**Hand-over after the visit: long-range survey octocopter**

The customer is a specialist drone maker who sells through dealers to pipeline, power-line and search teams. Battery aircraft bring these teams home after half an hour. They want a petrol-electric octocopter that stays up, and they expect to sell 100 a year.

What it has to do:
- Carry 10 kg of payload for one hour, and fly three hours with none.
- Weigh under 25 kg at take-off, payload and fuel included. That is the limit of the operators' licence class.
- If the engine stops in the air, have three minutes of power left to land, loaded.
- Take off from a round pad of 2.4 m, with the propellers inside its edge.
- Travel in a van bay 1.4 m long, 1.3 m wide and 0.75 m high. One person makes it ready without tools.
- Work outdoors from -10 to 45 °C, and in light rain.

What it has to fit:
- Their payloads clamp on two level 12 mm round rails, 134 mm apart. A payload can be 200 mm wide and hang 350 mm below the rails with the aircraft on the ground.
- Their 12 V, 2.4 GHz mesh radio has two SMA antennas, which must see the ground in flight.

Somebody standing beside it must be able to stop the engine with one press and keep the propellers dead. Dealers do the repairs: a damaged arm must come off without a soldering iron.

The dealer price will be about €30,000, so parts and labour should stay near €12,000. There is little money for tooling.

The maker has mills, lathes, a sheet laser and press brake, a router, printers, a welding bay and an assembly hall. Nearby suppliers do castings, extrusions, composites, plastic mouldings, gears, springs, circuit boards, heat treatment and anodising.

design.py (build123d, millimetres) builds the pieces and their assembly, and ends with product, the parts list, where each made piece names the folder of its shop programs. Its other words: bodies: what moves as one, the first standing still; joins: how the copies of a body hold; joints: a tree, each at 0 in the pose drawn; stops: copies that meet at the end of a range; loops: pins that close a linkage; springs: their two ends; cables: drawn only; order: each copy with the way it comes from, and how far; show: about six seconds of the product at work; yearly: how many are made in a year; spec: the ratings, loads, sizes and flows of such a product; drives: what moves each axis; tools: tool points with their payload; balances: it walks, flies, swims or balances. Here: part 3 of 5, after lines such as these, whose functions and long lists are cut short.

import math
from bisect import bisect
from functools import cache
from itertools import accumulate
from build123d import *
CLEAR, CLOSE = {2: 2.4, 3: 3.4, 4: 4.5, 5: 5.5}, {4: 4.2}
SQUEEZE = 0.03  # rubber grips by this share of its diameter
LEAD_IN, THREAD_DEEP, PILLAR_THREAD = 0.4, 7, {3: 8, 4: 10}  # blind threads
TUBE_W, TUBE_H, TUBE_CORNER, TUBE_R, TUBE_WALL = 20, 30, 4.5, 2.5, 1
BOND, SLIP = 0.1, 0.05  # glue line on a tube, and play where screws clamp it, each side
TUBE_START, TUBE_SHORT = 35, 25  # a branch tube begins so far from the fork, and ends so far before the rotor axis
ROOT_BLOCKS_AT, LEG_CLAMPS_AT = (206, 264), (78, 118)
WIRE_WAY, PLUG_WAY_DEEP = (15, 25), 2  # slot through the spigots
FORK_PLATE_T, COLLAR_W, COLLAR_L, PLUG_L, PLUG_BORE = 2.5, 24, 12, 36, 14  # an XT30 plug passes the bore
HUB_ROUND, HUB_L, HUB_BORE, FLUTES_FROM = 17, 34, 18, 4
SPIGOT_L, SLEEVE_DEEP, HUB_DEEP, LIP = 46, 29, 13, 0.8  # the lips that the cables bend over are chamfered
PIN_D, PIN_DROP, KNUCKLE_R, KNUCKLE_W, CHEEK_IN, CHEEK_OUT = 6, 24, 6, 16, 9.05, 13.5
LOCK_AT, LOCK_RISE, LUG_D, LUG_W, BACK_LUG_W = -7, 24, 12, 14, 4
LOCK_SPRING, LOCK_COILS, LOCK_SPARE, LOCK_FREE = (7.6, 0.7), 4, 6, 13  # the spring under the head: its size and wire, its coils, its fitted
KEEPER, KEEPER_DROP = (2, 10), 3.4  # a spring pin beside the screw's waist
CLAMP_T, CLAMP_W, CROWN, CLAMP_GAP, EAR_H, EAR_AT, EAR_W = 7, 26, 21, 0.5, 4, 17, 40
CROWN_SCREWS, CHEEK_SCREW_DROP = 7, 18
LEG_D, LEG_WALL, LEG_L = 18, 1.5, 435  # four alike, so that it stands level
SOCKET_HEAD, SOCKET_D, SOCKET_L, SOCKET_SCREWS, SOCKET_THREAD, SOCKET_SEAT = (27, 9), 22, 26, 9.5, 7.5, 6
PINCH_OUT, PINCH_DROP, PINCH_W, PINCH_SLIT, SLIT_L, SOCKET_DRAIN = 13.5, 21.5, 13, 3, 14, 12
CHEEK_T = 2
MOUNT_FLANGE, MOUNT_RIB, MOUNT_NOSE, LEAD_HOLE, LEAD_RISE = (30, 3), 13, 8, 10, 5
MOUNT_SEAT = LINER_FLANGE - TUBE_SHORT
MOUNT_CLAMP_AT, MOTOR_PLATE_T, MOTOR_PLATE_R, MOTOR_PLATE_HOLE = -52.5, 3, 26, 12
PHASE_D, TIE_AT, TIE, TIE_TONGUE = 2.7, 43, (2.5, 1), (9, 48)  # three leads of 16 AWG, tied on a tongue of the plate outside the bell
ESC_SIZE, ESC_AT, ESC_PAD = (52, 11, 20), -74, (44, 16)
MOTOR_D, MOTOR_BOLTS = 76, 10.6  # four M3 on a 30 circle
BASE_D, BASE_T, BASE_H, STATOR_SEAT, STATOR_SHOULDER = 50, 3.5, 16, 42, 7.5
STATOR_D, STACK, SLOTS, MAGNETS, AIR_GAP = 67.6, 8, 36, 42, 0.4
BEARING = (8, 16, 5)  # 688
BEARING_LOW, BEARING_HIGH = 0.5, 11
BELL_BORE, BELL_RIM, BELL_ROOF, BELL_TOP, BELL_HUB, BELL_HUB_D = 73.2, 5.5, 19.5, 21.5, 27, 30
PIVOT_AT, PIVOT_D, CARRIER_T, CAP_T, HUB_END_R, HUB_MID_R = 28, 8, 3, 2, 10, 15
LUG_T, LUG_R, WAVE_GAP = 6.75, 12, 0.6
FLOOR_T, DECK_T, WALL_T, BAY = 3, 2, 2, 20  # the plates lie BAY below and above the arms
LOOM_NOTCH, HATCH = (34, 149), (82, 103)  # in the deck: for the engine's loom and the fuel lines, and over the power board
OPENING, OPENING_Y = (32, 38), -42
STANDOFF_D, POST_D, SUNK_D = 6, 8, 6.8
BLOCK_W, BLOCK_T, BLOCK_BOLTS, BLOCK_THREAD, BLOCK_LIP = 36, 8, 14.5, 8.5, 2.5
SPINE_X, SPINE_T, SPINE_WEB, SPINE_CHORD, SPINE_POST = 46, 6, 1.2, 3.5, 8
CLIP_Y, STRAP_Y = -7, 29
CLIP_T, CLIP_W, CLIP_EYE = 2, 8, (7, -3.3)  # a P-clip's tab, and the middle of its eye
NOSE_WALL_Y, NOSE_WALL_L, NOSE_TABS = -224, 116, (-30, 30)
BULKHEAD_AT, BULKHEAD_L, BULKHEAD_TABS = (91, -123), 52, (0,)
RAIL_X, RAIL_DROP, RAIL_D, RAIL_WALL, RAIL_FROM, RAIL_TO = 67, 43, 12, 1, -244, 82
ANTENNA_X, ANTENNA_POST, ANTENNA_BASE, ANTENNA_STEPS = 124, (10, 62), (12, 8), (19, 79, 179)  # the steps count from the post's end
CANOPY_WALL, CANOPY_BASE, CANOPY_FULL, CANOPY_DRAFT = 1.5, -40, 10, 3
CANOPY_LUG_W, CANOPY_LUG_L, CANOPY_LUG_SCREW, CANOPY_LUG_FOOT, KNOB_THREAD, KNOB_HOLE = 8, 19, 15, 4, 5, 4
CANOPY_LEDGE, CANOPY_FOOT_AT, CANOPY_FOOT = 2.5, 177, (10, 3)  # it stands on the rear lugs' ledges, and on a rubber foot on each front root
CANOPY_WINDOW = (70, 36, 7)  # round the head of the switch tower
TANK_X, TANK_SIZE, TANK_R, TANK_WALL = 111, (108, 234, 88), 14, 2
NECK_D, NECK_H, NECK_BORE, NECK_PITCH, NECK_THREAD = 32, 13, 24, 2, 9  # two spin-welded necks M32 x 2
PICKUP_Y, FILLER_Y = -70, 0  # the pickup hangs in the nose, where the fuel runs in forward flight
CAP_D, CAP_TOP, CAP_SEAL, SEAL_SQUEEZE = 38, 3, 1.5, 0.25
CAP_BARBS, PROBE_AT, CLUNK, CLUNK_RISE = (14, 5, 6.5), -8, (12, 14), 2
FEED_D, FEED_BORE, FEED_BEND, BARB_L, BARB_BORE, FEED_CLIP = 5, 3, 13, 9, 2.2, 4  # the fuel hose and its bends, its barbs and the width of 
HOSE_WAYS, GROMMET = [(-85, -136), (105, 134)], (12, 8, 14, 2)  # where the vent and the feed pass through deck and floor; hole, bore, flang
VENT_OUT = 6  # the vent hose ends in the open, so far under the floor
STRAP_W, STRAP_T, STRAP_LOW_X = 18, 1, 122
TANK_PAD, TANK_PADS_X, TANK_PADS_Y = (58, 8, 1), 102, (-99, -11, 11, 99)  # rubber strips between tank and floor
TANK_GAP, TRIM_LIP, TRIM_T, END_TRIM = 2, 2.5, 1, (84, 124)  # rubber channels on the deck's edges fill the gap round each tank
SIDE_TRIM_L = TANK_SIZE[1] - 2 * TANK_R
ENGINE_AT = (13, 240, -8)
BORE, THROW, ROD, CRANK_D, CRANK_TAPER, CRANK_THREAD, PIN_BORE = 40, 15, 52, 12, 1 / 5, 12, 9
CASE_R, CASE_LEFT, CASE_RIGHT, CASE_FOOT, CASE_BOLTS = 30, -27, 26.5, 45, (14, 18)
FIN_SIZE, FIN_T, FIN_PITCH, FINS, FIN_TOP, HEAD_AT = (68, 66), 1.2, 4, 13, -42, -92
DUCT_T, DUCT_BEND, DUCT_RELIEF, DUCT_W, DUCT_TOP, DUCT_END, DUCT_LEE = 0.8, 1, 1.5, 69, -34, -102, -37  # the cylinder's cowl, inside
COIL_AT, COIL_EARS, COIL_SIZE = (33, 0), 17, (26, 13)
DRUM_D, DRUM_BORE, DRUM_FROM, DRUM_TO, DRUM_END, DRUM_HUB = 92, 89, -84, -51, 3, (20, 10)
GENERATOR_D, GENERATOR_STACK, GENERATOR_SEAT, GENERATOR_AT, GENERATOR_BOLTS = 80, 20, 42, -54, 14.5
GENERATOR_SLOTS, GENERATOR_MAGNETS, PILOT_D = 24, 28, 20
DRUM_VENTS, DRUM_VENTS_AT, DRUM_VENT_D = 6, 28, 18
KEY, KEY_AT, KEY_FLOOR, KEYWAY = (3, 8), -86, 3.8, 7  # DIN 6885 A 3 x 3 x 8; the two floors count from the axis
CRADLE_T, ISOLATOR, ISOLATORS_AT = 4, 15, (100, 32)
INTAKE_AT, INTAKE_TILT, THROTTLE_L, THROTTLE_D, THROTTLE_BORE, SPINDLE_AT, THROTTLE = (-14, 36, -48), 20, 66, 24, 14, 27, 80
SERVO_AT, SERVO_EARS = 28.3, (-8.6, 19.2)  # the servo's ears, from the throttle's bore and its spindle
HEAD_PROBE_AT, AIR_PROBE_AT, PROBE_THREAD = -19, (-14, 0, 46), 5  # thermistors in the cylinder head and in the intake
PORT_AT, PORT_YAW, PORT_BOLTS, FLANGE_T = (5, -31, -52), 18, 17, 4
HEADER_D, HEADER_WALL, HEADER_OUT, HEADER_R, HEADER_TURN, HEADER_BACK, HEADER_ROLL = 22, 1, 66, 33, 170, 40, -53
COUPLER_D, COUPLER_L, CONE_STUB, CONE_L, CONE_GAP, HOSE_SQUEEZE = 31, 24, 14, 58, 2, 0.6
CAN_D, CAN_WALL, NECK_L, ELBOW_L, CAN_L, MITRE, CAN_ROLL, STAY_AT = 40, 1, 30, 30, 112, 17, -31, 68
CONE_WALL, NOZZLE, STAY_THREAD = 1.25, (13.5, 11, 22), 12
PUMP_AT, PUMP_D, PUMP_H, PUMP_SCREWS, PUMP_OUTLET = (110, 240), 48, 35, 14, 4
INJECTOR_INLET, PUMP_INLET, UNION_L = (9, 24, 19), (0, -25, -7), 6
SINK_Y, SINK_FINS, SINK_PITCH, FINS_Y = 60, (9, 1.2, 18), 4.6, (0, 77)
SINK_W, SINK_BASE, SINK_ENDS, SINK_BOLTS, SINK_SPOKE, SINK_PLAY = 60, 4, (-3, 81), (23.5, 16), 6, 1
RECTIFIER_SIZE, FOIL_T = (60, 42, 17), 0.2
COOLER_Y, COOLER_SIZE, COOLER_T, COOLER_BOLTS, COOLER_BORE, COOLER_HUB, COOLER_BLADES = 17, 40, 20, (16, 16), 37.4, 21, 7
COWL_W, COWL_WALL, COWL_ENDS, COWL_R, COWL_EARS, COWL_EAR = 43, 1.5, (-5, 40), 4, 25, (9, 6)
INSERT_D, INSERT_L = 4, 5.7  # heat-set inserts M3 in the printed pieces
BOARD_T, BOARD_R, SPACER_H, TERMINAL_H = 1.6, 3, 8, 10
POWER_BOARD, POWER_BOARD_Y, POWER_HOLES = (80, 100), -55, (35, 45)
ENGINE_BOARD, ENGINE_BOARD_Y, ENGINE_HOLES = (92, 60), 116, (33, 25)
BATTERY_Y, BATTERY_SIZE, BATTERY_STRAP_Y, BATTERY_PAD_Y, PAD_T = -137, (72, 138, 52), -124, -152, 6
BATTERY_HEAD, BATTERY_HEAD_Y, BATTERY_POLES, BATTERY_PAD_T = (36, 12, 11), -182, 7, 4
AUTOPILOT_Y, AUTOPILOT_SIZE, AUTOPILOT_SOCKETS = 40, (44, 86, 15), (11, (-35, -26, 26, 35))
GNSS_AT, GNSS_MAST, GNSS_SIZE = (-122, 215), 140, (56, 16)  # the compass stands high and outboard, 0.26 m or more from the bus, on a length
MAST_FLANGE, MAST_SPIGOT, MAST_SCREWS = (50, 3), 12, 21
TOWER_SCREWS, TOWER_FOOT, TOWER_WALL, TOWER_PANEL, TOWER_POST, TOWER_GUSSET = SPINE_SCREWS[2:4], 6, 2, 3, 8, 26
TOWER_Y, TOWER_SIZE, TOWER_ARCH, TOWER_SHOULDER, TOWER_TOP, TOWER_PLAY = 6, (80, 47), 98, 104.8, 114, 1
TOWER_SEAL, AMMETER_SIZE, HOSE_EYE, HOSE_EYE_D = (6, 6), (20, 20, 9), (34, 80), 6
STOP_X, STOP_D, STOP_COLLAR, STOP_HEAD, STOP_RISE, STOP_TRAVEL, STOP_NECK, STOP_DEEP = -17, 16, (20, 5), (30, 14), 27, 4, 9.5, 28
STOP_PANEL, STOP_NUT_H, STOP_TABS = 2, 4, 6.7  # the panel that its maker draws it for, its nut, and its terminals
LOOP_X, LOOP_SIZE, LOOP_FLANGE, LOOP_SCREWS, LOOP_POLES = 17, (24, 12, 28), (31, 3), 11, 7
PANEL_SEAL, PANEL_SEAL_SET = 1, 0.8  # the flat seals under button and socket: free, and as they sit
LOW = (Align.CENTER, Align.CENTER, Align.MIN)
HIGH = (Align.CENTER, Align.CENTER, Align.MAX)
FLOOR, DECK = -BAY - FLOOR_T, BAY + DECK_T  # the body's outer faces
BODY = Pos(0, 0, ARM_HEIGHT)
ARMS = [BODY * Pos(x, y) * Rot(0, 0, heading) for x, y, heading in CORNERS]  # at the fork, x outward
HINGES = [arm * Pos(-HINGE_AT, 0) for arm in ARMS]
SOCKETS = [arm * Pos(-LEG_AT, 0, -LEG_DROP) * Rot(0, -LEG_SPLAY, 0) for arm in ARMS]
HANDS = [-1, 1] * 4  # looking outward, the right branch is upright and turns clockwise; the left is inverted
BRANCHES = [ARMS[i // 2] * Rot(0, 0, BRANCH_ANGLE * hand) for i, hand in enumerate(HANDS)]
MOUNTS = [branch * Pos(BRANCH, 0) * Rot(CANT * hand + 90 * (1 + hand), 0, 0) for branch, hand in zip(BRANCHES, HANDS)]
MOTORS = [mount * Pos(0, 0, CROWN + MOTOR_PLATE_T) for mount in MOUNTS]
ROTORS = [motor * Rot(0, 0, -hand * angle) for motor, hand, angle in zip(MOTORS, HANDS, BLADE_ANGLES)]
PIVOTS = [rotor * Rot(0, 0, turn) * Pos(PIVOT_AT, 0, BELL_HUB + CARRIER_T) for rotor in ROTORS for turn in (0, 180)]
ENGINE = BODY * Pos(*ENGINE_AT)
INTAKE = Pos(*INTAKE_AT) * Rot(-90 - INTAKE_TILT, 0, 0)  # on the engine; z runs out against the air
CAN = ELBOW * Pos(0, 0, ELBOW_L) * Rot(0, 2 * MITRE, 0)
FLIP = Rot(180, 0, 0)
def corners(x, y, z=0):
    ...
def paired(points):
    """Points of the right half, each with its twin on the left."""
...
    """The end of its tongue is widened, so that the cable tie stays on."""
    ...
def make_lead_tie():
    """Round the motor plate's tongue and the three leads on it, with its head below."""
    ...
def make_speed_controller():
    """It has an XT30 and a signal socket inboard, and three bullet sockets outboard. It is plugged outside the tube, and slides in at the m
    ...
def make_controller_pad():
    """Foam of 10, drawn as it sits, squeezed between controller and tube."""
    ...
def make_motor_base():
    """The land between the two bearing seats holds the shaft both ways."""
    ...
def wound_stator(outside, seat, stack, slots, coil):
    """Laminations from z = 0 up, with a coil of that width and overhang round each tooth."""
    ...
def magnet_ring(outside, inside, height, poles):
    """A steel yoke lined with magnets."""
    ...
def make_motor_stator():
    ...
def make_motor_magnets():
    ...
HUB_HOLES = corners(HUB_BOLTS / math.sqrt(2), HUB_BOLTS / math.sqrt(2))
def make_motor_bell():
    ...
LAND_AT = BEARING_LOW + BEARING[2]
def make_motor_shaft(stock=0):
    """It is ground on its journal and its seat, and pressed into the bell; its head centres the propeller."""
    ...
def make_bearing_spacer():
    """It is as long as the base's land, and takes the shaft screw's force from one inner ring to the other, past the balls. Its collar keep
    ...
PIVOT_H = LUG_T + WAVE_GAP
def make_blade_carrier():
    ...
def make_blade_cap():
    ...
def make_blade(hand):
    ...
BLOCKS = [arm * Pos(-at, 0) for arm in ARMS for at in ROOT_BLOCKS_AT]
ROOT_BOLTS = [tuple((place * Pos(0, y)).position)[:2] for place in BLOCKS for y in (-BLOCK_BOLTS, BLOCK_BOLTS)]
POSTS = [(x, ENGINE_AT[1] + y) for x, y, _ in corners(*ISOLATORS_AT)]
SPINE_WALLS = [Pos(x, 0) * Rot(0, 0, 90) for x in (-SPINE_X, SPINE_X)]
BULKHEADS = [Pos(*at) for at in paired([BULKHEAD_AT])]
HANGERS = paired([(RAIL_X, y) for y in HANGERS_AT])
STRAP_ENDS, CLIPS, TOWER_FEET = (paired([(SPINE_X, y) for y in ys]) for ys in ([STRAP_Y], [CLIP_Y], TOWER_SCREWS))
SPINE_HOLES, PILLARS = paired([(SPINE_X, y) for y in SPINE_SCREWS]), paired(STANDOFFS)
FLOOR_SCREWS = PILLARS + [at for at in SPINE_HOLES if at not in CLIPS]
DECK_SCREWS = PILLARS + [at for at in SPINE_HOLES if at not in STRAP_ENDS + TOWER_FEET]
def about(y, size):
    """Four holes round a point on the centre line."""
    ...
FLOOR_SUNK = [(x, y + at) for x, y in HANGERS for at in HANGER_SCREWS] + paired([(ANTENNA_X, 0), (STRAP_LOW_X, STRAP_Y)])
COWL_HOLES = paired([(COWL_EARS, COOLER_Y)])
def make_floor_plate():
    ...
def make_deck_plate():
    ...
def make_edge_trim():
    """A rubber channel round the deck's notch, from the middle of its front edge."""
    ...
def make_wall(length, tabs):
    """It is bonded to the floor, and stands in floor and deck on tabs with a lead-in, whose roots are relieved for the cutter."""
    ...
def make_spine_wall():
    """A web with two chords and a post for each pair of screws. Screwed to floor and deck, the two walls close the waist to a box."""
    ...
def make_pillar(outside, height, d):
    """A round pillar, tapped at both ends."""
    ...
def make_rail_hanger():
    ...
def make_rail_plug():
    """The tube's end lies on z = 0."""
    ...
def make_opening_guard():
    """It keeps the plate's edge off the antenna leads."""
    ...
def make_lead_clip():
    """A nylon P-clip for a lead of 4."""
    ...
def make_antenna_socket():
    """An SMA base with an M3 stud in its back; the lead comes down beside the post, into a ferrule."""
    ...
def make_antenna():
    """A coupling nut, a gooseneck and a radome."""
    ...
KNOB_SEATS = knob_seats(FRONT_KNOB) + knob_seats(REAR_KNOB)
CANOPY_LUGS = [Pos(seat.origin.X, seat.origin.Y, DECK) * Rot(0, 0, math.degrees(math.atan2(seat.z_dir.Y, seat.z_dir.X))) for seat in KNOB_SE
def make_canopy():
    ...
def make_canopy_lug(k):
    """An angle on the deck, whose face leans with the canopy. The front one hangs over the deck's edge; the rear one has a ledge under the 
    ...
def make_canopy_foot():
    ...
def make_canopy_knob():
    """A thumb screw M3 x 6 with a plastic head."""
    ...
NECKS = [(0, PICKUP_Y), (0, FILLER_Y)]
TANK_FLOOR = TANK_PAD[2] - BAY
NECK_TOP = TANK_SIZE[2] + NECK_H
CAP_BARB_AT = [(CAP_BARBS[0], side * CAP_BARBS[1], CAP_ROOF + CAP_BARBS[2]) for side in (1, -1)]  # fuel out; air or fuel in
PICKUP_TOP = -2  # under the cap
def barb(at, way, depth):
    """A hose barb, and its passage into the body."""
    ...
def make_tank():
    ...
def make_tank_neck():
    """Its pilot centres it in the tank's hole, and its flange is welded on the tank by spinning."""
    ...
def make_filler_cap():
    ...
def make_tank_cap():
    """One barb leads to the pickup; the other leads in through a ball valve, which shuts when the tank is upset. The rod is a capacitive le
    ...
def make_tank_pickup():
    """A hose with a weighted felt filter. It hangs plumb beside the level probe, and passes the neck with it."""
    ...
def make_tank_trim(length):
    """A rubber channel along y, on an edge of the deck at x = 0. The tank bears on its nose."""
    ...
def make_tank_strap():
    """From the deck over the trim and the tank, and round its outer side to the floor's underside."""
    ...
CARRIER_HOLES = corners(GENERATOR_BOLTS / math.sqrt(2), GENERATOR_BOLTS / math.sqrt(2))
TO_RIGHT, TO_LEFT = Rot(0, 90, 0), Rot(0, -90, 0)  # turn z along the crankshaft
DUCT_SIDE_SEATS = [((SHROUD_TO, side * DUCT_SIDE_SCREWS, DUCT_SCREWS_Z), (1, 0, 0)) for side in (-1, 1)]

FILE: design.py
@cache
def make_servo_output():
    with BuildPart() as output:
        rod((0, 0, 8.85), (0, 0, 1), 4.8, 4.95)
    return output.part


@cache
def make_air_filter():
    """Pleats between a rubber neck and an end cap."""
    grip = THROTTLE_D * (1 - SQUEEZE)
    with BuildPart() as element:
        spin([(grip, -9), (COUPLER_D, -9), (COUPLER_D, 2), (42, 4), (42, 8), (30, 8), (26, 34), (36, 34), (35, 37), (0, 37), (0, 33), (20, 33), (20, 0), (grip, 0)])
        with BuildPart(mode=Mode.PRIVATE) as pleat:
            sideways(-1.2, outline([(12, 8), (20.5, 8), (17.5, 34), (12, 34)]), 2.4)
        with PolarLocations(0, 24):
            add(pleat.part)
    return element.part


# ---- Generator: an outrunner on the crankshaft, drawn along z from the crankcase outward

CARRIER_L = CASE_LEFT - GENERATOR_AT + GENERATOR_STACK


@cache
def make_stator_carrier():
    seat, shoulder, c = GENERATOR_SEAT - 0.06, CASE_LEFT - GENERATOR_AT, LEAD_IN
    with BuildPart() as carrier:
        spin([(PILOT_D + 0.05 + 2 * c, 0), (seat + 5, 0), (seat + 5, shoulder), (seat, shoulder), (seat, CARRIER_L - c), (seat - 2 * c, CARRIER_L), (seat - 4, CARRIER_L), (seat - 4, FLANGE_T),
              (PILOT_D + 0.05, FLANGE_T), (PILOT_D + 0.05, c)])
        with Locations(CARRIER_HOLES):
            Cylinder(CLEAR[4] / 2, FLANGE_T, align=LOW, mode=Mode.SUBTRACT)
    return carrier.part


@cache
def make_generator_stator():
    return wound_stator(GENERATOR_D, GENERATOR_SEAT, GENERATOR_STACK, GENERATOR_SLOTS, (5.4, 4))


@cache
def make_generator_magnets():
    return magnet_ring(DRUM_BORE - 0.06, GENERATOR_D + 2 * AIR_GAP + 0.2, GENERATOR_STACK + 2, GENERATOR_MAGNETS)


DRUM_L = DRUM_TO - DRUM_FROM
DRUM_SEAT = GENERATOR_AT - GENERATOR_STACK - 1 - DRUM_FROM

@cache
def make_generator_drum():
    """From its outer face toward the engine. The nut draws it on the crankshaft's taper."""
    (hub, long), c = DRUM_HUB, LEAD_IN
    with BuildPart() as drum:
        spin([(CRANK_D - CRANK_TAPER * (long + DRUM_END), -long), (hub - 2 * c, -long), (hub, c - long), (hub, 0), (DRUM_D - 3, 0), (DRUM_D, 1.5), (DRUM_D, DRUM_L), (DRUM_BORE + 2 * c, DRUM_L), (DRUM_BORE, DRUM_L - c), (DRUM_BORE, DRUM_SEAT), (DRUM_BORE - 3, DRUM_SEAT), (DRUM_BORE - 3, DRUM_END),
              (CRANK_D, DRUM_END)])
        block((0, KEYWAY), (-KEY[0] / 2, KEY[0] / 2), (-long, DRUM_END), Mode.SUBTRACT)
        with PolarLocations(DRUM_VENTS_AT, DRUM_VENTS):
            Hole(DRUM_VENT_D / 2)
    return drum.part


@cache
def make_key():
    with BuildPart() as key:
        upward(0, slot(KEY[1], KEY[0]), KEY[0])
    return key.part


# ---- Cradle

@cache
def make_engine_cradle():
    """An H that passes between the generator and the fan; its tail carries the silencer."""
    (x, y), spine, stay = ISOLATORS_AT, ENGINE_AT[0], STAY_FOOT - Vector(0, ENGINE_AT[1])
    front = [(spine - 20, 7 - y, 8), (-x - 8, 7 - y, 6), (-x - 8, -7 - y, 6), (x + 8, -7 - y, 6), (x + 8, 7 - y, 6), (spine + 20, 7 - y, 8)]
    rear = [(spine + 20, y - 7, 8), (x + 8, y - 7, 6), (x + 8, y + 7, 6), (stay.X + 16, y + 7, 6), (stay.X + 6, stay.Y + 6, 5), (stay.X - 6, stay.Y + 6, 5), (stay.X - 16, y + 7, 6), (-x - 8, y + 7, 6), (-x - 8, y - 7, 6), (spine - 20, y - 7, 8)]
    with BuildPart() as cradle:
        upward(0, outline(front + rear), CRADLE_T)
        upward(0, Pos(spine, 0) * slot(36, 14, 90), CRADLE_T, Mode.SUBTRACT)
        with Locations(corners(x, y), [(spine + a, b) for a, b, _ in corners(*CASE_BOLTS)], (stay.X, stay.Y)):
            Hole(CLEAR[4] / 2)
    return cradle.part


@cache
def make_isolator_stud():
    """Rubber buffer mount 15 x 15 M4: the lower plate with its stud."""
    with BuildPart() as plate:
        spin([(0, 1.5), (ISOLATOR - 0.6, 1.5), (ISOLATOR - 0.6, 0), (4, 0), (4, -9.5), (3, -10), (0, -10)])
    return plate.part


@cache
def make_isolator_rubber():
    with BuildPart() as rubber:
        spin([(0, 1.5), (ISOLATOR, 1.5), (ISOLATOR, ISOLATOR - 1.5), (6.28, ISOLATOR - 1.5), (6.28, ISOLATOR - 5.02), (0, ISOLATOR - 5.02)])
    return rubber.part


@cache
def make_isolator_nut():
    with BuildPart() as plate:
        top = ISOLATOR
        spin([(4, top), (ISOLATOR - 0.6, top), (ISOLATOR - 0.6, top - 1.5), (6.24, top - 1.5), (6.24, top - 5), (0, top - 5), (0, top - 4), (4, top - 4)])
    return plate.part


# ---- Exhaust: a stainless header, a silicone coupler and a silencer welded from mitred aluminium tube

@cache
def make_exhaust_flange():
    with BuildPart() as flange:
        upward(0, slot(2 * PORT_BOLTS + 12, 30), FLANGE_T)
        Hole(HEADER_D / 2 + 0.1)
        with Locations((-PORT_BOLTS, 0), (PORT_BOLTS, 0)):
            Hole(CLEAR[4] / 2)
    return flange.part


@cache
def make_exhaust_header():
    turn = Pos(HEADER_R, 0, HEADER_OUT) * Rot(0, HEADER_TURN, 0)
    with BuildPart() as header:
        with BuildLine() as path:
            straight = Line((0, 0, 0), (0, 0, HEADER_OUT))
            bend = TangentArc(straight @ 1, (turn * Pos(-HEADER_R, 0)).position, tangent=(0, 0, 1))
            Line(bend @ 1, (turn * Pos(-HEADER_R, 0, HEADER_BACK)).position)
        with BuildSketch():
            Circle(HEADER_D / 2)
            Circle(HEADER_D / 2 - HEADER_WALL, mode=Mode.SUBTRACT)
        sweep(path=path.wire())
    return header.part


@cache
def make_exhaust_coupler():
    with BuildPart() as hose:
        with Locations((0, 0, (CONE_GAP - COUPLER_L) / 2)):
            add(make_ring(COUPLER_D, HEADER_D * (1 - SQUEEZE), COUPLER_L))
    return hose.part


@cache
def make_hose_clip():
    """A spring band, with two ears toward x."""
    inside, wide = COUPLER_D - 2 * HOSE_SQUEEZE, 4
    with BuildPart() as clip:
        add(make_ring(inside + 1.6, inside, wide))
        with PolarLocations(inside / 2 + 0.2, 2, -15, 60):
            Box(6, 0.8, wide, align=(Align.MIN, Align.CENTER, Align.MIN))
    return clip.part


@cache
def make_silencer_cone():
    d, wall = HEADER_D, CONE_WALL
    with BuildPart() as cone:
        spin([(d - 2 * wall, 0), (d - 1, 0), (d, 0.5), (d, CONE_STUB), (CAN_D, CONE_L - 6), (CAN_D, CONE_L), (CAN_D - 2 * wall, CONE_L), (CAN_D - 2 * wall, CONE_L - 6), (d - 2 * wall, CONE_STUB)])
    return cone.part


@cache
def make_mitred_tube(length, start, end):
    """The mitres shorten its +x side."""
    with BuildPart() as tube:
        with Locations((0, 0, -20)):
            add(make_ring(CAN_D, CAN_D - 2 * CAN_WALL, length + 40))
        split(bisect_by=Plane(Rot(0, -start, 0)), keep=Keep.TOP)
        split(bisect_by=Plane(Pos(0, 0, length) * Rot(0, end, 0)), keep=Keep.BOTTOM)
    return tube.part


@cache
def make_silencer_cap():
    outside, inside, length = NOZZLE
    with BuildPart() as cap:
        spin([(inside, length), (outside, length), (outside, 7), (CAN_D - 4, 3), (CAN_D, 1), (CAN_D, 0), (CAN_D - 2.2, 0), (CAN_D - 2.2, -3), (CAN_D - 5, -3), (CAN_D - 5, 0.5), (inside, 4)])
    return cap.part


CAN_WAY = Plane(CAN).z_dir
STAY_SLOPE = math.degrees(math.asin(CAN_WAY.Z))
STAY_FOOT = (BODY.inverse() * CAN * Pos(0, 0, STAY_AT)).position + Vector(0, 0, CAN_D / 2 / math.cos(math.radians(STAY_SLOPE)))
STAY_L = DECK - STAY_FOOT.Z
STAY = BODY * Pos(STAY_FOOT) * Rot(0, 0, math.degrees(math.atan2(CAN_WAY.Y, CAN_WAY.X)))


@cache
def make_silencer_stay():
    """A post whose mitred foot is welded on the can. It hangs under the cradle on a rubber buffer, which keeps the engine's shake off the weld."""
    with BuildPart() as stay:
        rod((0, 0, -20), (0, 0, 1), POST_D, STAY_L + 20)
        split(bisect_by=Plane(Rot(0, -STAY_SLOPE, 0)), keep=Keep.TOP)
        tap((0, 0, STAY_L), (0, 0, -1), 4, STAY_THREAD)
    return stay.part


@cache
def make_fuel_pump():
    """Pump, filter and regulator in one can, with the inlet ahead and the outlet below."""
    with BuildPart() as pump:
        d, h = PUMP_D, PUMP_H
        spin([(0, 0), (d - 4, 0), (d - 4, -12), (d, -12), (d, 9 - h), (d - 1.5, 9 - h), (d - 1.5, 7 - h), (d, 7 - h), (d, 2 - h), (d - 4, -h), (8, -h), (8, -h - PUMP_OUTLET), (0, -h - PUMP_OUTLET)])
        barb((0, 0, -h - PUMP_OUTLET), (0, 0, -1), 6)
        rod(PUMP_INLET, (0, 1, 0), 7, 8)
        barb(PUMP_INLET, (0, -1, 0), 6)
        for turn in (-30, 30):  # the screws of its filter's lid
            way = Vector(0, -1, 0).rotate(Axis.Z, turn)
            rod(way * (d / 2 - 3) + Vector(0, 0, -6), way, 4.5, 3)
            bore(way * d / 2 + Vector(0, 0, -6), -way, 2, 1.2)
        for x in (-PUMP_SCREWS, PUMP_SCREWS):
            bore((x, 0, 0), (0, 0, -1), 3, 7)
    return pump.part


@cache
def make_fuel_coupling():
    with BuildPart() as coupling:
        Cylinder(5, UNION_L)
        for side in (-1, 1):
            barb((0, 0, side * UNION_L / 2), (0, 0, side), UNION_L)
    return coupling.part


def make_fuel_hose(start, end, *bends):
    """From the root of one barb to that of another; z points along each."""
    with BuildPart() as hose:
        with BuildLine() as path:
            if bends:
                FilletPolyline(start.position, *bends, end.position, radius=FEED_BEND)
            else:
                Line(start.position, end.position)
        with BuildSketch(Plane(start)):
            Circle(FEED_D / 2)
            Circle(FEED_BORE / 2, mode=Mode.SUBTRACT)
        sweep(path=path.wire())
    return hose.part


def make_fuel_clip():
    return make_ring(FEED_D + 1, FEED_D - 0.2, FEED_CLIP)


# ================================================================ Electrics

@cache
def make_heat_sink():
    """It lies on the floor. The rectifier is screwed down on its milled face, and the fan blows through two windows onto the fins."""
    count, t, high = SINK_FINS
    with BuildSketch() as windows:
        Circle(COOLER_BORE / 2)
        Circle(COOLER_HUB / 2 - 1, mode=Mode.SUBTRACT)
        Rectangle(COOLER_BORE + 1, SINK_SPOKE, mode=Mode.SUBTRACT)
        fillet(windows.vertices(), 2.5)
    with BuildPart() as sink:
        upward(0, Pos(0, sum(SINK_ENDS) / 2) * pad(SINK_W, SINK_ENDS[1] - SINK_ENDS[0], 3), SINK_BASE)
        upward(0, Pos(0, COOLER_Y) * windows.sketch, SINK_BASE, Mode.SUBTRACT)
        with Locations((0, sum(FINS_Y) / 2)), GridLocations(SINK_PITCH, 0, count, 1):
            Box(t, FINS_Y[1] - FINS_Y[0], high, align=HIGH)
        for holes, d in ((COWL_HOLES + about(SINK_Y, SINK_BOLTS), CLEAR[3]), (about(COOLER_Y, COOLER_BOLTS), 3)):
            with Locations(holes):
                Cylinder(d / 2, SINK_BASE, align=LOW, mode=Mode.SUBTRACT)
    return sink.part


@cache
def make_thermal_foil():
    with BuildPart() as foil:
        upward(0, pad(*RECTIFIER_SIZE[:2], 4), FOIL_T)
        with Locations(corners(*SINK_BOLTS)):
            Hole(CLEAR[3] / 2)
    return foil.part


@cache
def make_sink_cowl():
    """Under the floor, round the fins below the fan. It turns the air aft, and holds it between the fins."""
    (front, back), (ear, deep), low = COWL_ENDS, COWL_EAR, FLOOR_T - SINK_FINS[2] - 0.6
    with BuildPart() as cowl:
        across(-COWL_W / 2, outline([(back, 0), (front, 0), (front, low - COWL_WALL, COWL_R), (back, low - COWL_WALL)]), COWL_W)
        upward(0, Pos(0, COOLER_Y) * slot(2 * COWL_EARS + ear, ear), -deep)
        across(COWL_WALL - COWL_W / 2, outline([(back, 0), (front + COWL_WALL, 0), (front + COWL_WALL, low, COWL_R - COWL_WALL), (back, low)]), COWL_W - 2 * COWL_WALL, Mode.SUBTRACT)
        for at in COWL_HOLES:
            bore((*at, 0), (0, 0, -1), INSERT_D, deep)
    return cowl.part


@cache
def make_insert():
    with BuildPart() as insert:
        with Locations((0, 0, -INSERT_L)):
            add(make_ring(INSERT_D, 3, INSERT_L))
    return insert.part


@cache
def make_fan_frame():
    """The air leaves at z = 0, past three struts."""
    with BuildPart() as frame:
        upward(0, pad(COOLER_SIZE, COOLER_SIZE, 3.5), COOLER_T)
        Hole(COOLER_BORE / 2)
        Cylinder(COOLER_HUB / 2, 2, align=LOW)
        with PolarLocations(COOLER_BORE / 4 + 0.3, 3, -90):
            Box(COOLER_BORE / 2, 3, 2, align=LOW)
        with Locations(corners(*COOLER_BOLTS)):
            Hole(1.75)
    return frame.part


@cache
def make_fan_rotor():
    with BuildPart() as vane:
        across(COOLER_HUB / 2 - 3, Pos(0, COOLER_T / 2 + 1) * Rot(0, 0, 60) * pad(15, 1, 0.4), (COOLER_BORE - COOLER_HUB) / 2 + 2)
    with BuildPart() as rotor:
        rod((0, 0, 2.4), (0, 0, 1), COOLER_HUB, COOLER_T - 3)
        with PolarLocations(0, COOLER_BLADES):
            add(vane.part)
    return rotor.part


@cache
def make_module(size, bolts):
    """A potted or cased unit with four M3 threads underneath."""
    with BuildPart() as module:
        upward(0, pad(*size[:2], 4), size[2])
        chamfer(module.faces().sort_by(Axis.Z)[-1].edges(), 1.5)
        for at in corners(*bolts):
            bore(at, (0, 0, 1), 3, 8)
    return module.part


@cache
def make_board(size, holes):
    with BuildPart() as board:
        upward(0, pad(*size, BOARD_R), BOARD_T)
        with Locations(corners(*holes)):
            Hole(1.6)
    return board.part


@cache
def make_battery():
    """Its leads leave a head that holds the protection board."""
    with BuildPart() as pack:
        Box(*BATTERY_SIZE, align=LOW)
        fillet(pack.edges().filter_by(Axis.Y), 8)
        upward(BATTERY_SIZE[2], Pos(0, BATTERY_HEAD_Y - BATTERY_Y) * pad(*BATTERY_HEAD[:2], 2), BATTERY_HEAD[2])
    return pack.part


@cache
def make_soft_pad(width, length, thickness=PAD_T):
    with BuildPart() as soft:
        upward(0, pad(width, length, 3), thickness)
    return soft.part


@cache
def make_inline_part(size):
    """A fuse holder or a mated pair of plugs, with leads at each end."""
    with BuildPart() as holder:
        Box(*size, align=LOW)
        fillet(holder.edges().filter_by(Axis.Y), 2)
    return holder.part


AMMETER_AT = Vector(LOOP_X - LOOP_POLES, TOWER_Y - TOWER_SIZE[1] / 2 + TOWER_WALL, TOWER_SHOULDER - TOWER_PANEL - AMMETER_SIZE[1] / 2)


@cache
def make_switch_tower():
    """A frame on the two spine walls, astride the autopilot. A shoulder carries the canopy's seal, and a shut head the stop button and the loop key's socket.
    The current sensor lies behind a tab of its front, and two eyes at its back carry the hose between the tanks."""
    (w, l), t, post, (head_w, head_l, r) = TOWER_SIZE, TOWER_WALL, TOWER_POST, (size - 2 * TOWER_PLAY for size in CANOPY_WINDOW)
    shoulder, top, under, (x, y, z) = TOWER_SHOULDER - DECK, TOWER_TOP - DECK, TOWER_TOP - DECK - TOWER_PANEL, AMMETER_AT - Vector(0, TOWER_Y, DECK)
    toe, heel = TOWER_SCREWS[0] - TOWER_FOOT - TOWER_Y, STRAP_Y - STRAP_W / 2 - 2 - TOWER_Y
    with BuildPart() as tower:
        upward(0, pad(w, l, 4), shoulder)
        upward(shoulder, pad(head_w, head_l, r + TOWER_PLAY), top - shoulder)
        upward(0, pad(w - 2 * t, l - 2 * t, 4 - t), shoulder - TOWER_PANEL, Mode.SUBTRACT)
        upward(0, pad(head_w - 2 * t, head_l - 2 * t, r + TOWER_PLAY - t), under, Mode.SUBTRACT)
        sideways(-l / 2, outline(whole([(w / 2 - post, 0), (w / 2 - post, TOWER_ARCH - DECK, 8)])), l, Mode.SUBTRACT)
        for low, high in ((post + 2, shoulder / 2 - post / 2), (shoulder / 2 + post / 2, shoulder - post - 2)):
            across(-w / 2, outline(whole([(l / 2 - post, low), (l / 2 - post, high)]), 6), w, Mode.SUBTRACT)
        for side in (-1, 1):
            upward(0, Pos(side * (SPINE_X + TOWER_FOOT + w / 2 - t) / 2, (toe + heel) / 2) * pad(SPINE_X + TOWER_FOOT - w / 2 + t, heel - toe, 3), TOWER_PANEL)
            across(side * w / 2, outline([(toe + 3, TOWER_PANEL), (4 - l / 2, TOWER_PANEL), (4 - l / 2, TOWER_GUSSET + 4), (toe + 3, TOWER_PANEL + 2)]), -side * t)
            eye = (side * (w / 2 - post), HOSE_EYE[0] - TOWER_Y, HOSE_EYE[1] - DECK)
            rod(eye, (side, 0, 0), HOSE_EYE_D + 2 * t, post / 2)
            bore(eye, (side, 0, 0), HOSE_EYE_D, post / 2)
            rod((LOOP_X, side * LOOP_SCREWS, top), (0, 0, -1), 2 * INSERT_D, INSERT_L + 3)
            bore((LOOP_X, side * LOOP_SCREWS, top), (0, 0, -1), INSERT_D, INSERT_L + 1)
        sideways(y, Pos(x, z) * pad(*AMMETER_SIZE[:2], 2), -t)
        bore((x, y, z), (0, -1, 0), 10, t)
        bore((STOP_X, 0, top), (0, 0, -1), STOP_D + 0.3, TOWER_PANEL)
        upward(top, Pos(LOOP_X, 0) * pad(LOOP_SIZE[0] + 0.6, LOOP_SIZE[1] + 0.6, 2), -TOWER_PANEL, Mode.SUBTRACT)
        for x, y in TOWER_FEET:
            bore((x, y - TOWER_Y, 0), (0, 0, 1), CLEAR[3], TOWER_PANEL)
    return tower.part


@cache
def make_tower_seal():
    """Foam tape round the tower's head, which the canopy squeezes."""
    (w, l, r), (wide, t), play = CANOPY_WINDOW, TOWER_SEAL, TOWER_PLAY
    with BuildPart() as seal:
        upward(0, pad(w + 2 * (wide - play), l + 2 * (wide - play), r + wide - play), t)
        upward(0, pad(w - 2 * play, l - 2 * play, r - play), t, Mode.SUBTRACT)
    return seal.part


@cache
def make_loop_socket():
    """It goes in from outside, and its contacts are moulded in. The rim of its flange seats on the panel, at z = 0, and sets the squeeze of the seal within."""
    (w, l, deep), (flange, t) = LOOP_SIZE, LOOP_FLANGE
    with BuildPart() as socket:
        upward(0, pad(flange, flange, 3), t)
        upward(0, pad(flange - 1.6, flange - 1.6, 2.2), PANEL_SEAL_SET, Mode.SUBTRACT)
        upward(t, pad(w, l, 2), -t - deep)
        for side in (-1, 1):
            bore((side * LOOP_POLES, 0, t), (0, 0, -1), 8, 13)
            bore((0, side * LOOP_SCREWS, t), (0, 0, -1), CLEAR[3], t)
    return socket.part


@cache
def make_loop_seal():
    with BuildPart() as seal:
        upward((PANEL_SEAL_SET - PANEL_SEAL) / 2, pad(LOOP_FLANGE[0] - 2, LOOP_FLANGE[0] - 2, 2), PANEL_SEAL)
        upward(-PANEL_SEAL, pad(*LOOP_SIZE[:2], 2), 2 * PANEL_SEAL, Mode.SUBTRACT)
        with Locations((0, -LOOP_SCREWS), (0, LOOP_SCREWS)):
            Hole(CLEAR[3] / 2)
    return seal.part


@cache
def make_loop_key():
    """Two bridged pins and a grip. The tip of one is a resistor, which charges the bus before the contacts close."""
    w, l, _ = LOOP_SIZE
    with BuildPart() as key:
        upward(0, pad(w, l, 2), 10)
        sideways(-3, arch(w - 5, 10, 13), 6)
        bore((0, -3, 15.5), (0, 1, 0), 11, 6)
        for x in (-LOOP_POLES, LOOP_POLES):
            rod((x, 0, 0), (0, 0, -1), 8, 12)
    return key.part


@cache
def make_stop_body():
    """The panel's face is z = 0."""
    d, high = STOP_COLLAR
    with BuildPart() as body:
        spin([(0, -STOP_NECK), (STOP_D, -STOP_NECK), (STOP_D, 0), (d, 0), (d, high - 1), (d - 2, high), (13.4, high), (13.4, -0.5), (0, -0.5)])
    return body.part


@cache
def make_stop_head():
    d, high = STOP_HEAD
    with BuildPart() as head:
        rod((0, 0, STOP_RISE), (0, 0, -1), d, high)
        fillet(head.edges().sort_by(Axis.Z)[-1], high / 2)
        rod((0, 0, STOP_COLLAR[1] - 0.8), (0, 0, 1), 13.2, STOP_RISE - high)
    return head.part


@cache
def make_stop_nut():
    d = STOP_COLLAR[0]
    with BuildPart() as nut:
        with Locations((0, 0, -STOP_PANEL - STOP_NUT_H / 2)):
            Cylinder(d / 2, STOP_NUT_H)
            with PolarLocations(d / 2, 12):
                Cylinder(0.05 * d, STOP_NUT_H, mode=Mode.SUBTRACT)
        Hole(STOP_D / 2)
    return nut.part


@cache
def make_stop_contacts():
    """Three contacts, all shut until it is pressed."""
    with BuildPart() as contacts:
        upward(-STOP_NECK, pad(STOP_COLLAR[0], STOP_COLLAR[0], 2), -6)
        with Locations((0, 0, -STOP_NECK)), GridLocations(6, 0, 3, 1):
            Box(5.7, 17.8, STOP_DEEP - STOP_NECK, align=HIGH)
        with Locations((0, 0, -STOP_DEEP)), GridLocations(6, 2 * STOP_TABS, 3, 2):
            Box(2.8, 0.5, 6, align=HIGH)
    return contacts.part


@cache
def make_current_sensor():
    with BuildPart() as sensor:
        upward(0, pad(*AMMETER_SIZE[:2], 2), AMMETER_SIZE[2])
        Hole(4)
    return sensor.part


@cache
def make_battery_strap():
    w, top, t = BATTERY_SIZE[0] / 2, BATTERY_PAD_T + BATTERY_SIZE[2], STRAP_T
    with BuildPart() as strap:
        sideways(-STRAP_W / 2, outline(whole([(w + t, -DECK_T - t, 1.5), (w + t, top + t, 8 + t)])), STRAP_W)
        sideways(-STRAP_W / 2, outline(whole([(w, -DECK_T, 0.5), (w, top, 8)])), STRAP_W, Mode.SUBTRACT)
    return strap.part


@cache
def make_autopilot():
    """A carrier with its sockets, and the cube of inertial sensors on it."""
    with BuildPart() as pilot:
        upward(0, pad(*AUTOPILOT_SIZE[:2], 3), AUTOPILOT_SIZE[2])
        upward(AUTOPILOT_SIZE[2], pad(38, 38, 3), 22)
        with Locations([(x, y, AUTOPILOT_SIZE[2]) for x in (-AUTOPILOT_SOCKETS[0], AUTOPILOT_SOCKETS[0]) for y in AUTOPILOT_SOCKETS[1]]):
            Box(14, 4.5, 4, align=HIGH, mode=Mode.SUBTRACT)
    return pilot.part


@cache
def make_receiver_mast():
    with BuildPart() as mast:
        upward(0, octagon(), GNSS_MAST)
        upward(0, octagon(-TUBE_WALL), GNSS_MAST, Mode.SUBTRACT)
    return mast.part


@cache
def make_mast_plug():
    """One is bonded into each end of the mast. The receiver's lead runs through both."""
    long, t = MAST_FLANGE
    with BuildPart() as plug:
        upward(0, slot(long, TUBE_W, 90), t)
        upward(t, octagon(-TUBE_WALL - BOND), MAST_SPIGOT)
        chamfer(plug.faces().sort_by(Axis.Z)[-1].edges(), LEAD_IN)
        upward(0, slot(*WIRE_WAY[::-1], 90), t + MAST_SPIGOT, Mode.SUBTRACT)
        with Locations((0, -MAST_SCREWS), (0, MAST_SCREWS)):
            Hole(CLEAR[3] / 2)
    return plug.part


@cache
def make_gnss_receiver():
    """Its two threads lie fore and aft, and its lead leaves between them."""
    d, high = GNSS_SIZE
    with BuildPart() as puck:
        spin([(0, 0), (d, 0), (d, high - 5), (d - 12, high), (0, high)])
        for y in (-MAST_SCREWS, MAST_SCREWS):
            bore((0, y, 0), (0, 0, 1), 3, THREAD_DEEP)
    return puck.part


# ================================================================ Assembly

def on(places, *within):
    """Each of within, in each of places."""
    return [place * part for place in places for part in within]


def at_height(points, z, turn=Rot(0, 0, 0)):
    return [BODY * Pos(p[0], p[1], z) * turn for p in points]


def button(d, length):
    return make_screw("ISO7380", d, length)


def cap_screw(d, length):
    return make_screw("ISO4762", d, length)


def lock_nut():
    return make_nut(3, 5.5, 2.4, 4)


SIDES = [Rot(90, 0, 0), Rot(-90, 0, 0)]  # z to the right and to the left of an arm
HALVES = [Rot(0, 0, 0), FLIP]
LEG_CLAMPS = on(on(ARMS, *[Pos(-at, 0) for at in LEG_CLAMPS_AT]), *HALVES)
MOUNT_CLAMPS = on(on(MOUNTS, Pos(MOUNT_CLAMP_AT, 0)), *HALVES)
CLAMP_SCREW = Pos(0, EAR_AT, EAR_H)
PINS = on(HINGES, Pos(0, -CHEEK_OUT, -PIN_DROP) * SIDES[0])
LOCKS = on(HINGES, Pos(LOCK_AT, LUG_FACE - LOCK_SPARE, LOCK_RISE) * SIDES[0])
BLADES = [pivot * Pos(0, 0, LUG_T / 2) * Rot(90 * (1 + HANDS[n // 2]), 0, 0) for n, pivot in enumerate(PIVOTS)]
BEARINGS = on(MOTORS, Pos(0, 0, BEARING_LOW), Pos(0, 0, BEARING_HIGH))
TANKS = [Pos(x, 0, TANK_FLOOR) for x in (-TANK_X, TANK_X)]
TANK_SIDES = [Rot(0, 0, 180), Rot(0, 0, 0)]  # x toward the left and the right tank
CAPS = [tank * Pos(0, PICKUP_Y, NECK_TOP) * Rot(0, 0, turn) for tank, turn in zip(TANKS, (0, 180))]
FILLERS = on(TANKS, Pos(0, FILLER_Y, NECK_TOP))
PICKUPS = on(CAPS, Pos(0, CAP_BARBS[1], PICKUP_TOP))
SIDE_TRIMS = on(TANK_SIDES, Pos(TANK_X - TANK_SIZE[0] / 2 - TANK_GAP, 0, BAY))
END_TRIMS = on(TANK_SIDES, *[Pos(sum(END_TRIM) / 2, end * (TANK_SIZE[1] / 2 + TANK_GAP), BAY) * Rot(0, 0, -90 * end) for end in (-1, 1)])
COOLER = BODY * Pos(0, COOLER_Y, SINK_BASE - BAY)
PANEL = BODY * Pos(0, TOWER_Y, TOWER_TOP)
STOP, LOOP = PANEL * Pos(STOP_X, 0, PANEL_SEAL_SET), PANEL * Pos(LOOP_X, 0)
PROBES = [Pos(*ENGINE_AT) * Pos(HEAD_PROBE_AT, 0, HEAD_AT) * FLIP, Pos(*ENGINE_AT) * INTAKE * Pos(*AIR_PROBE_AT) * TO_LEFT]
ANTENNAS = [BODY * Pos(side * ANTENNA_X, 0, FLOOR - ANTENNA_POST[1]) * Rot(0, 0, 90 + 90 * side) for side in (-1, 1)]
ISOLATORS = at_height(POSTS, DECK) + [STAY * Pos(0, 0, STAY_L)]  # four carry the generator set, and the fifth its silencer
CRADLE = BODY * Pos(0, ENGINE_AT[1], DECK + ISOLATOR)
CARRIER = ENGINE * Pos(CASE_LEFT, 0) * TO_LEFT
DRUM = ENGINE * Pos(DRUM_FROM, 0) * TO_RIGHT * Rot(0, 0, 180)
THROTTLE_BODY = ENGINE * INTAKE
SERVO = THROTTLE_BODY * Pos(SERVO_AT + 2.5, 0, SPINDLE_AT) * TO_RIGHT * FLIP
COIL = ENGINE * Pos(*COIL_AT, DUCT_END - DUCT_T)
COIL_CLIP = ENGINE * Plane(DUCT_SIDE_SEATS[0][0], (0, 0, 1), (-1, 0, 0)).offset(-DUCT_T).location  # on the cowl's cool side; it holds the coil's lead off the header
BOARD_HOLES = about(POWER_BOARD_Y, POWER_HOLES), about(ENGINE_BOARD_Y, ENGINE_HOLES)
MAST_TOP = DECK + GNSS_MAST + 2 * MAST_FLANGE[1]
LOOM_Y = LOOM_NOTCH[1] + 6
TOP_OF_BATTERY = DECK + BATTERY_PAD_T + BATTERY_SIZE[2]

# The tanks lie in series: air enters the left one by the vent hose, and that one refills the right one, which feeds the pump and empties last.
(LEFT_OUT, LEFT_IN), (RIGHT_OUT, RIGHT_IN) = (on([cap], *[Pos(*at) * TO_RIGHT for at in CAP_BARB_AT]) for cap in CAPS)
PUMP_IN, PUMP_OUT = on([Pos(*PUMP_AT, FLOOR)], Pos(*PUMP_INLET) * SIDES[0], Pos(0, 0, -PUMP_H - PUMP_OUTLET) * FLIP)
PUMP_BEND = ahead(PUMP_OUT, 21)
FUEL_COUPLING = facing(PUMP_BEND, (-0.5, 0.6, -0.6)) * Pos(0, 0, 19)
UNION_OUT, UNION_IN = on(on([FUEL_COUPLING], *HALVES), Pos(0, 0, UNION_L / 2))
INJECTOR_IN = Pos(*ENGINE_AT) * INTAKE * Pos(*INJECTOR_INLET) * TO_RIGHT
OVER_TANKS = TANK_FLOOR + TANK_SIZE[2] + 5.5
VENT_END = Pos(*HOSE_WAYS[0], FLOOR - VENT_OUT)
HOSE_RUNS = {
    "Vent hose": (LEFT_IN, VENT_END, ahead(LEFT_IN, 28), (*HOSE_WAYS[0], OVER_TANKS + 6)),
    "Left tank hose": (LEFT_OUT, RIGHT_IN, ahead(LEFT_OUT, 36), *[(side * (TANK_X - CAP_BARBS[0] - 36), *HOSE_EYE) for side in (-1, 1)], ahead(RIGHT_IN, 36)),  # behind the switch tower, clear of the hatch
    "Right tank hose": (RIGHT_OUT, PUMP_IN, ahead(RIGHT_OUT, 24), (71, PICKUP_Y + 11, OVER_TANKS), (*HOSE_WAYS[1], OVER_TANKS), (*HOSE_WAYS[1], FLOOR - 19), ahead(PUMP_IN, 16)),
    "Pump hose": (PUMP_OUT, UNION_IN, PUMP_BEND),
    "Injector hose": (UNION_OUT, INJECTOR_IN, ahead(UNION_OUT, 18), (72, 287, -90), ahead(INJECTOR_IN, 24)),
}
CLIPPED = [(f"{name}-1", end) for name, run in HOSE_RUNS.items() for end in run[:2] if end is not VENT_END]
CLIPPED += [(f"Tank pickup-{k + 1}", pickup * FLIP) for k, pickup in enumerate(PICKUPS)]

if __name__ == "__main__":
    assembly = Compound(children=[
        BODY * Pos(0, 0, FLOOR) * make_floor_plate(),  # Floor plate-1
        BODY * Pos(0, 0, BAY) * make_deck_plate(),  # Deck plate-1
        BODY * Pos(0, LOOM_NOTCH[1], BAY) * make_edge_trim(),  # Edge trim-1
        *[place * make_grommet(FLOOR_T) for place in at_height(HOSE_WAYS, FLOOR)],  # Floor grommet
        *[place * make_grommet(DECK_T) for place in at_height([*HOSE_WAYS, GNSS_AT], BAY)],  # Deck grommet
        *[BODY * wall * Plane.XZ.location * make_spine_wall() for wall in SPINE_WALLS],  # Spine wall
        *[BODY * wall * Plane.XZ.offset(-WALL_T / 2).location * make_wall(BULKHEAD_L, BULKHEAD_TABS) for wall in BULKHEADS],  # Bulkhead

        BODY * Plane.XZ.offset(-NOSE_WALL_Y - WALL_T / 2).location * make_wall(NOSE_WALL_L, NOSE_TABS),  # Nose wall-1
        *[place * make_pillar(STANDOFF_D, 2 * BAY, 3) for place in at_height(PILLARS, -BAY)],  # Standoff
        *[place * button(3, 8) for place in at_height(FLOOR_SCREWS, FLOOR, FLIP)],  # Floor screw
        *[place * button(3, 8) for place in at_height(DECK_SCREWS, DECK)],  # Deck screw
        *[place * make_root_block() for place in BLOCKS[0::2]],  # Root block
        *[place * make_root_block(BLOCK_LIP) for place in BLOCKS[1::2]],  # Root end block
        *[place * cap_screw(3, 10) for place in at_height(ROOT_BOLTS, FLOOR, FLIP)],  # Root bolt
        *[place * button(3, 8) for place in at_height(ROOT_BOLTS, DECK)],  # Root screw
        *[BODY * Pos(x, y, -RAIL_DROP) * make_rail_hanger() for x, y in HANGERS],  # Rail hanger
        *[place * make_screw("ISO10642", 3, 10) for place in at_height(FLOOR_SUNK, -BAY)],  # Sunk screw
        *[BODY * Pos(x, RAIL_FROM, -RAIL_DROP) * SIDES[1] * make_ring(RAIL_D, RAIL_D - 2 * RAIL_WALL, RAIL_TO - RAIL_FROM) for x in (-RAIL_X, RAIL_X)],  # Payload rail
        *[BODY * Pos(x, RAIL_FROM, -RAIL_DROP) * SIDES[0] * make_rail_plug() for x in (-RAIL_X, RAIL_X)],  # Rail plug
        BODY * Pos(0, OPENING_Y, FLOOR) * make_opening_guard(),  # Opening guard-1
        *[place * make_lead_clip() for place in at_height(CLIPS, FLOOR) + [COIL_CLIP]],  # Lead clip
        *[place * button(3, 10) for place in at_height(CLIPS, FLOOR - CLIP_T, FLIP)],  # Clip screw
        *[place * make_pillar(*ANTENNA_POST, 3) for place in ANTENNAS],  # Antenna post
        *[place * make_antenna_socket() for place in ANTENNAS],  # Antenna socket
        *[place * make_antenna() for place in ANTENNAS],  # Antenna
        *[arm * make_root_tube() for arm in ARMS],  # Root tube
        *[hinge * make_hinge_sleeve() for hinge in HINGES],  # Hinge sleeve
        *[place * make_hinge_bush() for place in on(on(on(HINGES, Pos(0, 0, -PIN_DROP)), *SIDES), Pos(0, 0, KNUCKLE_W / 2))],  # Hinge bush
        *[pin * make_hinge_pin() for pin in PINS],  # Hinge pin
        *[pin * Pos(0, 0, -PIN_GROOVE - 0.75) * make_e_clip() for pin in PINS],  # Pin clip
        *[lock * make_lock_screw() for lock in LOCKS],  # Lock screw
        *[lock * Pos(0, 0, -LOCK_SPARE) * make_lock_spring() for lock in LOCKS],  # Lock spring
        *[hinge * Pos(KEEPER_AT) * TO_LEFT * Pos(0, 0, (LUG_D - KEEPER[1]) / 2) * make_keeper_pin() for hinge in HINGES],  # Keeper pin
        *[place * make_leg_clamp() for place in LEG_CLAMPS],  # Leg clamp
        *[place * CLAMP_SCREW * cap_screw(3, 8) for place in LEG_CLAMPS],  # Leg clamp screw
        *[arm * Plane.XZ.offset(y).location * make_leg_cheek() for arm in ARMS for y in (CLAMP_W / 2, -CLAMP_W / 2 - CHEEK_T)],  # Leg cheek
        *[arm * Pos(x, 0, z) * side * Pos(0, 0, CLAMP_W / 2 + CHEEK_T) * button(3, 8) for arm in ARMS for side in SIDES for x, z in CHEEK_HOLES],  # Cheek screw
        *[arm * Pos(x, 0, z) * side * Pos(0, 0, CLAMP_W / 2 + CHEEK_T) * button(4, 8) for arm in ARMS for side in SIDES for x, z in SOCKET_HOLES],  # Socket screw
        *[socket * make_leg_socket() for socket in SOCKETS],  # Leg socket
        *[socket * Pos(-PINCH_OUT, PINCH_W / 2, -PINCH_DROP) * SIDES[1] * cap_screw(3, 12) for socket in SOCKETS],  # Pinch screw
        *[socket * Pos(0, 0, -SOCKET_SEAT - LEG_L) * make_leg() for socket in SOCKETS],  # Leg
        *[socket * Pos(0, 0, -SOCKET_SEAT - LEG_L) * make_foot() for socket in SOCKETS],  # Foot
        *[hinge * make_fork_hub() for hinge in HINGES],  # Fork hub
        *[hinge * Pos(HUB_DEEP, 0) * TO_RIGHT * make_cable_sleeve("hub", HUB_BORE, HUB_L - HUB_DEEP) for hinge in HINGES],  # Hub grommet
        *[place * make_fork_plate() for place in on(on(ARMS, *HALVES), Pos(0, 0, TUBE_H / 2))],  # Fork plate
        *[place * button(3, 8) for place in on(on(ARMS, *HALVES), *[Pos(p.X, p.Y, TUBE_H / 2 + FORK_PLATE_T) for p in FORK_HOLES])],  # Fork screw
        *[branch * Pos(TUBE_START, 0) * make_branch_plug(-1) for branch in BRANCHES[0::2]],  # Right branch plug
        *[branch * Pos(TUBE_START, 0) * make_branch_plug(1) for branch in BRANCHES[1::2]],  # Left branch plug
        *[branch * Pos(TUBE_START - COLLAR_L, 0) * TO_RIGHT * make_cable_sleeve("plug", PLUG_BORE, COLLAR_L - PLUG_WAY_DEEP) for branch in BRANCHES],  # Branch grommet
        *[mount * make_branch_tube() for mount in MOUNTS],  # Branch tube
        *[mount * Pos(ESC_AT, 0) * make_speed_controller() for mount in MOUNTS],  # Speed controller
        *[mount * Pos(ESC_AT, 0) * make_controller_pad() for mount in MOUNTS],  # Controller pad
        *[mount * make_tube_liner() for mount in MOUNTS],  # Tube liner
        *[mount * make_motor_bracket() for mount in MOUNTS],  # Motor bracket
        *[mount * Pos(MOUNT_SEAT, 0, LEAD_RISE) * TO_RIGHT * make_cable_sleeve("bracket", LEAD_HOLE, MOUNT_NOSE - MOUNT_SEAT) for mount in MOUNTS],  # Motor grommet
        *[place * button(3, 8) for place in on(MOUNTS, *[facing(*seat) for seat in MOUNT_SCREW_SEATS])],  # Bracket screw
        *[place * make_mount_clamp() for place in MOUNT_CLAMPS],  # Mount clamp
        *[place * CLAMP_SCREW * cap_screw(3, 8) for place in MOUNT_CLAMPS],  # Mount clamp screw
        *[mount * Pos(0, 0, CROWN) * make_motor_plate() for mount in MOUNTS],  # Motor plate
        *[motor * Pos(MOUNT_CLAMP_AT, y) * button(3, 8) for motor in MOTORS for y in (-CROWN_SCREWS, CROWN_SCREWS)],  # Plate screw
        *[mount * Pos(*at) * FLIP * button(3, 12) for mount in MOUNTS for at in corners(MOTOR_BOLTS, MOTOR_BOLTS, CROWN - MOUNT_FLANGE[1])],  # Motor screw
        *[motor * make_motor_base() for motor in MOTORS],  # Motor base
        *[motor * Pos(0, 0, STATOR_SHOULDER) * make_motor_stator() for motor in MOTORS],  # Motor stator
        *[motor * Pos(TIE_AT, 0) * make_lead_tie() for motor in MOTORS],  # Lead tie
        *[place * make_ring(BEARING[1], 11, BEARING[2]) for place in BEARINGS],  # Bearing outer ring
        *[place * make_ring(10.6, BEARING[0], BEARING[2]) for place in BEARINGS],  # Bearing inner ring
        *[rotor * Pos(0, 0, LAND_AT) * make_bearing_spacer() for rotor in ROTORS],  # Bearing spacer
        *[rotor * make_motor_bell() for rotor in ROTORS],  # Motor bell
        *[rotor * Pos(0, 0, STATOR_SHOULDER - 0.5) * make_motor_magnets() for rotor in ROTORS],  # Motor magnets
        *[rotor * make_motor_shaft() for rotor in ROTORS],  # Motor shaft
        *[rotor * Pos(0, 0, BEARING_LOW) * FLIP * button(5, 8) for rotor in ROTORS],  # Shaft screw
        *[rotor * Pos(0, 0, BELL_HUB) * make_blade_carrier() for rotor in ROTORS],  # Blade carrier
        *[rotor * Pos(x, y, BELL_HUB + CARRIER_T) * button(3, 10) for rotor in ROTORS for x, y, _ in HUB_HOLES],  # Carrier screw
        *[rotor * Pos(0, 0, BELL_HUB + CARRIER_T + PIVOT_H) * make_blade_cap() for rotor in ROTORS],  # Blade cap
        *[pivot * Pos(0, 0, PIVOT_H + CAP_T) * button(4, 12) for pivot in PIVOTS],  # Pivot screw
        *[pivot * Pos(0, 0, LUG_T - 0.2) * make_ring(16, 8.4, WAVE_GAP + 0.2) for pivot in PIVOTS],  # Blade washer
        *[place * make_blade(-1) for n, place in enumerate(BLADES) if HANDS[n // 2] < 0],  # Clockwise propeller blade
        *[place * make_blade(1) for n, place in enumerate(BLADES) if HANDS[n // 2] > 0],  # Anticlockwise propeller blade
        BODY * make_canopy(),  # Canopy-1
        *[BODY * lug * make_canopy_lug(0) for lug in CANOPY_LUGS[:2]],  # Front canopy lug
        *[BODY * lug * make_canopy_lug(2) for lug in CANOPY_LUGS[2:]],  # Rear canopy lug
        *[BODY * lug * Pos(-CANOPY_LUG_SCREW, 0, -DECK_T) * FLIP * button(3, 6) for lug in CANOPY_LUGS],  # Lug screw
        *[BODY * seat.offset(CANOPY_WALL).location * make_canopy_knob() for seat in KNOB_SEATS],  # Canopy knob
        *[arm * Pos(-CANOPY_FOOT_AT, 0, TUBE_H / 2) * FLIP * make_canopy_foot() for arm in ARMS[:2]],  # Canopy foot
        *[BODY * place * make_soft_pad(*TANK_PAD) for place in on(TANK_SIDES, *[Pos(TANK_PADS_X, y, -BAY) for y in TANK_PADS_Y])],  # Tank pad
        *[BODY * place * make_tank_trim(SIDE_TRIM_L) for place in SIDE_TRIMS],  # Side trim
        *[BODY * place * make_tank_trim(END_TRIM[1] - END_TRIM[0]) for place in END_TRIMS],  # End trim
        *[BODY * tank * make_tank() for tank in TANKS],  # Fuel tank
        *[BODY * place * make_tank_neck() for place in on(TANKS, *[Pos(*at, TANK_SIZE[2]) for at in NECKS])],  # Tank neck
        *[BODY * cap * make_tank_cap() for cap in CAPS],  # Tank cap
        *[BODY * cap * make_filler_cap() for cap in FILLERS],  # Filler cap
        *[BODY * cap * Pos(0, 0, -SEAL_SQUEEZE) * make_ring(NECK_D, NECK_BORE + 1, CAP_SEAL) for cap in CAPS + FILLERS],  # Cap seal
        *[BODY * place * make_tank_pickup() for place in PICKUPS],  # Tank pickup
        *[BODY * Pos(0, STRAP_Y) * side * make_tank_strap() for side in TANK_SIDES],  # Tank strap
        *[place * button(3, 8) for place in at_height(STRAP_ENDS, DECK + STRAP_T)],  # Strap screw
        *[place * lock_nut() for place in at_height(paired([(STRAP_LOW_X, STRAP_Y)]), FLOOR - STRAP_T, FLIP)],  # Strap nut
        *[place * make_pillar(POST_D, 2 * BAY, 4) for place in at_height(POSTS, -BAY)],  # Engine post
        *[place * button(4, 10) for place in at_height(POSTS, FLOOR, FLIP)],  # Post screw
        *[place * make_isolator_stud() for place in ISOLATORS],  # Isolator stud
        *[place * make_isolator_rubber() for place in ISOLATORS],  # Isolator rubber
        *[place * make_isolator_nut() for place in ISOLATORS],  # Isolator nut
        CRADLE * make_engine_cradle(),  # Engine cradle-1
        *[place * Pos(0, 0, ISOLATOR + CRADLE_T + 0.8) * button(4, 8) for place in ISOLATORS],  # Isolator screw
        *[place * Pos(0, 0, ISOLATOR + CRADLE_T) * make_ring(9, 4.3, 0.8) for place in ISOLATORS],  # Isolator washer
